We need a window for our vacuum chambers, so operators and cameras can watch the process in visible light. Customers keep asking for one that fits the ISO-K 63 port they already have, as a zero-length glass viewport: nothing may stick out beyond the flange thickness. There's a shutter close behind it inside and often a camera right up against it outside. People also lay these things on benches either way up, so the glass mustn't be what touches down. I'd like at least 34 mm of clear view.

The port fixes the outside: 95 mm diameter, 12 mm thick, a centring recess 70 mm across and 4.5 mm deep, and a flat face outside that for the port's 5.3 mm O-ring. On the air face the standard claws need a groove 90 mm across its outer wall and 2 mm deep. Some customers use a loose bolt ring instead, held by a 3 mm wire circlip round the edge, centred 5.5 mm from the vacuum face.

It sees full atmosphere outside and vacuum down to 1e-8 mbar inside; the chambers are never run above atmosphere. They get baked at 130 °C, again and again, with slow heating. Helium leak should be under 1e-9 mbar l/s, and apart from the port's own O-ring there should be nothing to renew. Figure on 600 a year in a few lots. It's a mid-priced product: cost matters, but not at the price of a leaking chamber.

**Design reasoning**

**What the port leaves me**

The outside is settled by ISO-K 63. What I can design is a space 12 mm deep inside the centring recess, and in it I have to hold a pane, seal it and let it survive heat.

The steady load is the atmosphere. I take 1.03 bar, or 0.103 MPa. On a 48 mm pane that is 0.103 × π × 24² = 186 N, always toward the chamber. The harder load is the bake. I size for 150 °C rather than 130, so that an overshoot does no harm.

**How to hold the glass**

The obvious cheap answer is a loose pane on an O-ring with a retaining ring. At the 34 mm view, a 5 mm groove with 1.5 mm of land on each side makes the pane 34 + 2 × 8 = 50 mm across, which fits. It loses on service: that rubber lets gas through, ages in the bakes and has to be renewed. The brief allows only the port's own O-ring.

So the glass is fused to metal. Fusing it straight onto a stainless ledge fails on expansion. Steel grows about 17 ppm/K and sealing glass about 5. The glass sets near 500 °C, so on cooling to room temperature the steel shrinks about 12e-6 × 480 = 0.6% more than the pane, and a flat seal cracks. I allow 7 MPa for glass under lasting load.

That calls for a thin sleeve between the two, in an alloy that expands with the glass: Kovar, with type 7056 borosilicate. Fused quartz hardly expands at all, so it would not match this alloy, and visible light doesn't need it. Ordinary borosilicate 3.3 doesn't match either and would crack. The mismatch with steel moves to the joint between sleeve and flange, where both sides are metal.

A long straight sleeve would flex easily, but it would stand out of the flange. This one has to do its work within the 12 mm.

**Stacking up 12 mm**

From the air face down: the glass is sunk 0.6 mm, so a bench touches steel. The pane is 3.5 mm thick. The sleeve takes 7.4 mm, and its lower edge stops 0.5 mm behind the vacuum face, which keeps the weld clear of the sealing plane.

For the pane I use the cautious case of a disc simply supported at its edge: 1.2 × 0.103 × (24/3.5)² = 5.8 MPa. At 3 mm the same sum gives 7.9 MPa, over my limit. A thicker pane would take its height from the sleeve, which needs it to flex.

The pane sits on top of the sleeve's flat rim, so the atmosphere presses the seal shut. The flat runs from 43.7 to 48 mm, a band 2.15 mm wide with 310 mm² of area, and carries 186/310 = 0.6 MPa.

**A sleeve that gives**

The sleeve is a stepped funnel with a 0.5 mm wall: a neck 38 mm inside, a 40° flare, a cup 40 mm inside, and the rim turned out flat. A 1 mm wall would be eight times as stiff in bending and would pass much more of the steel's movement to the glass. The air load is no obstacle to a thin wall: in the neck it makes at most 186/(π × 38.5 × 0.5) = 3 MPa along the wall and 0.103 × 19.5/0.5 = 4 MPa round it. Bending is greater where the rim meets the cup: with the load on the middle of the flat, 2.7 mm outside the cup wall's middle, it is at most 6 × 186/(π × 40.5) × 2.7/0.5² = 95 MPa, still well under annealed Kovar's yield of about 300 MPa.

Above the neck the sleeve must not touch the flange. The bore therefore opens in two steps, to 43 mm round the 41 mm cup and to 49.5 mm round the rim and pane. That leaves 1 mm and 0.75 mm a side, and 0.9 mm under the rim.

**Joining thin alloy to thick steel**

At 150 °C the flange outgrows the 39 mm neck by 12e-6 × 130 × 39 = 0.06 mm on diameter. A neck welded into a solid bore would have to take all of that, and the torch would face 0.5 mm of alloy beside a heavy heat sink. I cut a relief groove round the bore instead. It leaves a steel lip 0.5 mm thick and 2 mm high, so two equal edges lie side by side, level, and melt together without filler. The lip shares the movement. Between this groove and the bore's first step 1 mm of steel remains, and the air load bends it with 6 × 186/(π × 39.5) × 1.7/1² = 15 MPa.

The weld is on the vacuum side. On the air side, the narrow gap between neck and lip would open into the chamber and release trapped gas slowly.

This groove also sets the view. Inward from the centring recess, 57 mm at its inner wall, come a rib of about 2 mm, the 6.5 mm groove, the lip and the neck. That leaves 38 mm.

**Making 600 a year**

The flange is 304L, which welds well and suits vacuum. Aluminium expands still more and can't be fusion welded to Kovar. It is turned from a slug sawn from 100 mm bar. That bar must be ordered as electroslag-remelted steel, because slag lines run lengthwise and could leak through the 1 mm web. The three face grooves are milled, all 6.5 mm wide so that one 6 mm cutter does them. The air side comes first. The vacuum side is turned last, so the sealing land, the 70 mm centring diameter and the lip's bore come from one chucking and never lie in jaws. The lip keeps spare stock while its groove is milled.

The sleeve is spun as a cup from 0.6 mm sheet, then turned outside to 0.5 mm and parted off. Turning it from bar would make chips of nearly all of a costly alloy, and drawing dies don't pay at this volume. Spinning asks for easy bends, here 1.6 mm at mid-wall, and a shape that widens toward its mouth so that it leaves the mandrel.

The pane is bought as a polished 48 × 3.5 mm disc. Rim and pane share one diameter, so a single bore in a graphite fixture centres both.

**Order of assembly**

1. Degrease the sleeve, fire it in wet hydrogen to remove carbon that would make bubbles in the seal, and oxidise it so the glass wets it.
2. Lay the pane on the rim, heat the rim by induction until the glass fuses, and anneal.
3. Check strain in polarised light, then polish the neck and vacuum wall free of oxide.
4. Spread a split copper plug in the neck, and lower the sealed window into the flange from the air side until the two edges are level.
5. TIG weld from the vacuum side and draw the plug out. The neck is the sleeve's narrowest place, so the plug can leave. It carries heat away from the glass, which lies 7.4 mm above the seam.
6. Leak test, wash, cap and bag.

Sealing comes before welding, so the flange never has to go through the glass furnace.

**Check against the brief**

- Port fit, 95 × 12 mm, with recess 70 × 4.5 mm, claw groove 90 × 2 mm and 3.2 mm circlip groove centred at 5.5 mm: met.
- Nothing beyond the flange, glass off the bench: met. The glass is 0.6 mm under the air face and 7.9 mm behind the vacuum face.
- Clear view of 34 mm: met, 38 mm.
- Visible light: met with clear, polished borosilicate.
- Full atmosphere: met by calculation, 5.8 MPa in the glass against 7, at most 95 MPa of bending in the sleeve and 15 MPa in the flange's thinnest web, where 304L yields at 170.
- Baking at 130 °C, repeatedly: to be tested. I estimate 175 MPa through the neck beside the weld at 150 °C, with a local peak near 290 MPa at the weld root. The steel there will yield a little in the first bake. Whether it yields again in later ones must be calculated before the cycling test.
- 1e-8 mbar and helium leak under 1e-9 mbar l/s: to be tested, the leak on every piece.
- Nothing to renew but the port's O-ring: met.
- 600 a year: met in the choice of processes, which need no drawing dies.
- Mid-range cost: not costed; quotes are needed before release.

Some weak spots remain. The pane is rated for pressure from the air side only. Heating must stay at or below 3 °C a minute; the buyer has yet to say whether the bakes do. Baking with the chamber vented is harder on the glass than baking under vacuum; I estimate 6 MPa at the seal's inner edge, close to the limit, so a full stress calculation has to confirm it. The gap round the pane can collect grit, which would stop the sleeve moving freely; it needs a cover, which isn't in the model yet. And a chipped or badly scratched pane scraps the whole viewport, since it can't be replaced.

design.py (build123d, millimetres) builds the pieces and their assembly, and ends with product, the parts list, where each made piece names the folder of its shop programs. Its other words: bodies: what moves as one, the first standing still; joins: how the copies of a body hold; order: each copy with the way it comes from, and how far; stands: false if it is held, hung or bolted down; mounted: what a wall, door or bench holds; part_of: the larger machine; carries: the load of its use; yearly: how many are made in a year; spec: the ratings, loads, sizes and flows of such a product.

FILE: design.py
"""Zero-length glass viewport on an ISO-K 63 flange. The vacuum face lies on z = 0, the air face looks up."""

import math

from build123d import *


# Flange: ISO-K 63 to ISO 1609
FLANGE_D = 95
FLANGE_H = 12
CLAW_GROOVE_OD = 90  # takes the ISO-K claws of sizes 63 to 100
GROOVE_W = 6.5  # all three face grooves
CLAW_GROOVE_DEPTH = 2
CLIP_GROOVE_R = 1.6  # takes the 3 mm wire circlip of a loose ISO-F bolt ring
CLIP_GROOVE_Z = 5.5
RING_GROOVE_OD = 70  # takes the ISO 63 centring ring, whose O-ring seals on the land outside it
RING_GROOVE_DEPTH = 4.5
MOUTH_D = 49.5
STEP_Z = 6.5  # floor of the mouth
POCKET_D = 43  # lower step of the bore, in which the sleeve flexes
LEDGE_Z = 3.5  # floor of the pocket
EDGE_BREAK = 0.3
GROOVE_CORNER_R = 0.3
BORE_CORNER_R = 0.5

# Edge weld: the sleeve's neck pilots in a lip of the flange that is as thin as itself, and both end level
WELD_Z = 0.5
RELIEF_DEPTH = 2.5  # groove that frees the lip from the flange's mass
NECK_PLAY = 0.05

# Sleeve: a stepped funnel of sealing alloy, which flexes between steel and glass
WALL = 0.5
VIEW_D = 38
NECK_H = 3.5
CUP_ID = 40
FLARE_ANGLE = 40  # from neck to cup
BEND_R = 1.6  # in the middle of the wall

# Window: its underside is fused flat onto the sleeve's rim, which has the same diameter
GLASS_D = 48
GLASS_T = 3.5
GLASS_SUNK = 0.6  # under the air face, against scratches
GLASS_EDGE_R = 0.5

# Ratings
PRESSURE_BAR = 1.03  # difference across the pane, from the air side only
BAKE_C = 150

CLAW_GROOVE_ID = CLAW_GROOVE_OD - 2 * GROOVE_W
CLAW_FLOOR_Z = FLANGE_H - CLAW_GROOVE_DEPTH
RING_GROOVE_ID = RING_GROOVE_OD - 2 * GROOVE_W
LIP_ID = VIEW_D + 2 * WALL + NECK_PLAY
LIP_OD = LIP_ID + 2 * WALL
RELIEF_OD = LIP_OD + 2 * GROOVE_W
GLASS_Z = FLANGE_H - GLASS_SUNK - GLASS_T
SLEEVE_H = GLASS_Z - WELD_Z
AIR_LOAD_N = round(PRESSURE_BAR / 10 * math.pi * (GLASS_D / 2) ** 2)


def band(inner_d, outer_d, z0, z1):
    """The corners of a plain ring's half section."""
    return [(inner_d / 2, z0), (outer_d / 2, z0), (outer_d / 2, z1), (inner_d / 2, z1)]


def corners(section, z, *diameters):
    """The corners of a half section at one height and these diameters."""
    return [section.vertices().sort_by_distance((d / 2, z, 0))[0] for d in diameters]


def make_flange():
    with BuildPart() as flange:
        with BuildSketch(Plane.XZ) as section:
            Polygon(*band(LIP_ID, FLANGE_D, 0, FLANGE_H), align=None)
            # Stepped bore, with a lead-in for the sleeve's neck
            Polygon(*band(LIP_ID, MOUTH_D, STEP_Z, FLANGE_H), align=None, mode=Mode.SUBTRACT)
            Polygon(*band(LIP_ID, POCKET_D, LEDGE_Z, STEP_Z), align=None, mode=Mode.SUBTRACT)
            chamfer(corners(section, STEP_Z, POCKET_D) + corners(section, LEDGE_Z, LIP_ID), EDGE_BREAK)
            fillet(corners(section, STEP_Z, MOUTH_D) + corners(section, LEDGE_Z, POCKET_D), BORE_CORNER_R)
            # Weld lip and its relief groove
            Polygon(*band(LIP_ID, LIP_OD, 0, WELD_Z), align=None, mode=Mode.SUBTRACT)
            Polygon(*band(LIP_OD, RELIEF_OD, 0, RELIEF_DEPTH), align=None, mode=Mode.SUBTRACT)
            fillet(corners(section, RELIEF_DEPTH, LIP_OD, RELIEF_OD), GROOVE_CORNER_R)
            # Claw groove in the air face, centring groove in the vacuum face
            Polygon(*band(CLAW_GROOVE_ID, CLAW_GROOVE_OD, CLAW_FLOOR_Z, FLANGE_H), align=None, mode=Mode.SUBTRACT)
            Polygon(*band(RING_GROOVE_ID, RING_GROOVE_OD, 0, RING_GROOVE_DEPTH), align=None, mode=Mode.SUBTRACT)
            fillet(corners(section, CLAW_FLOOR_Z, CLAW_GROOVE_ID, CLAW_GROOVE_OD), GROOVE_CORNER_R)
            fillet(corners(section, RING_GROOVE_DEPTH, RING_GROOVE_ID, RING_GROOVE_OD), GROOVE_CORNER_R)
            # Circlip groove round the edge
            with Locations((FLANGE_D / 2, CLIP_GROOVE_Z)):
                Circle(CLIP_GROOVE_R, mode=Mode.SUBTRACT)
            for side in (-1, 1):
                fillet(corners(section, CLIP_GROOVE_Z + side * CLIP_GROOVE_R, FLANGE_D), EDGE_BREAK)
            # Broken edges
            chamfer(corners(section, FLANGE_H, MOUTH_D, CLAW_GROOVE_ID, CLAW_GROOVE_OD, FLANGE_D), EDGE_BREAK)
            chamfer(corners(section, 0, RELIEF_OD, RING_GROOVE_ID, RING_GROOVE_OD, FLANGE_D), EDGE_BREAK)
        revolve(axis=Axis.Z)
    return flange.part


def sleeve_line():
    """The middle of the sleeve's wall: neck, flare, cup and flat rim."""
    neck, cup, rim = (VIEW_D + WALL) / 2, (CUP_ID + WALL) / 2, SLEEVE_H - WALL / 2
    flare_h = (cup - neck) / math.tan(math.radians(FLARE_ANGLE))
    return FilletPolyline((neck, 0), (neck, NECK_H), (cup, NECK_H + flare_h), (cup, rim), (GLASS_D / 2, rim), radius=BEND_R)


def make_sleeve():
    with BuildPart() as sleeve:
        with BuildSketch(Plane.XZ):
            with BuildLine():
                sleeve_line()
            trace(line_width=WALL)
        revolve(axis=Axis.Z)
    return sleeve.part


def make_window():
    with BuildPart() as window:
        with BuildSketch():
            Circle(GLASS_D / 2)
        extrude(amount=GLASS_T)
        fillet(window.edges().group_by(Axis.Z)[-1], GLASS_EDGE_R)
    return window.part


if __name__ == "__main__":
    assembly = Compound(children=[
        Location((0, 0, 0)) * make_flange(),  # Flange-1
        Location((0, 0, WELD_Z)) * make_sleeve(),  # Sleeve-1
        Location((0, 0, GLASS_Z)) * make_window(),  # Window-1
    ])

product = {
    "name": "ISO-K 63 glass viewport",
    "yearly": 600,
    "pieces": {
        "Flange": {"folder": "flange", "material": "stainless steel 304L", "finish": "stainless"},
        # The dark sealing oxide stays under the glass and on the air side; neck and vacuum wall are polished bright
        "Sleeve": {"folder": "sleeve", "material": "nickel alloy Kovar", "finish": "blackened steel", "inside": "stainless"},
        # Type 7056 is the sealing glass that shrinks as Kovar does
        "Window": {"bought": f"polished disc {GLASS_D} x {GLASS_T}, borosilicate sealing glass 7056",
                   "material": "borosilicate glass 7056", "finish": "clear", "grams": 14.5},
    },
    "bodies": {"viewport": ["Flange-1", "Sleeve-1", "Window-1"]},
    "joins": [
        ["Window-1", "Sleeve-1", "weld"],  # matched glass-to-metal seal: the rim, heated by induction, melts the glass that lies on it
        ["Sleeve-1", "Flange-1", "weld"],  # TIG edge weld without filler, neck to lip, from the vacuum side
    ],
    # One bore of a graphite fixture centres pane and rim for fusing. The seal is annealed, and the neck is polished free of oxide.
    # For welding, a split copper plug is spread in the neck behind the seam: it holds the edges level and keeps the heat from the glass.
    "order": [
        {"put": ["Flange-1"]},
        {"group": "sealed window", "steps": [{"put": ["Sleeve-1"]}, {"put": ["Window-1"], "from": [0, 0, 1], "travel": 10}]},
        {"put": ["@sealed window"], "from": [0, 0, 1], "travel": 15},
    ],
    "carries": [{"on": ["Window-1"], "newtons": AIR_LOAD_N}],  # the atmosphere, spread over the pane
    "stands": False,
    "mounted": ["Flange-1"],  # by the claws of the chamber's port
    "part_of": "vacuum chamber",
    "spec": {
        "size": [FLANGE_D, FLANGE_D, FLANGE_H],
        "grams": 440,
        "mates": [["Flange-1", "ISO-K63 flange", [0, 0, 0], [0, 0, -1]]],
        "vacuum": ["Flange-1", "Sleeve-1", "Window-1"],
        "mbar": 1e-8,
        "bar": PRESSURE_BAR,
        "bake_c": BAKE_C,
        "range_c": [-20, BAKE_C],
    },
}
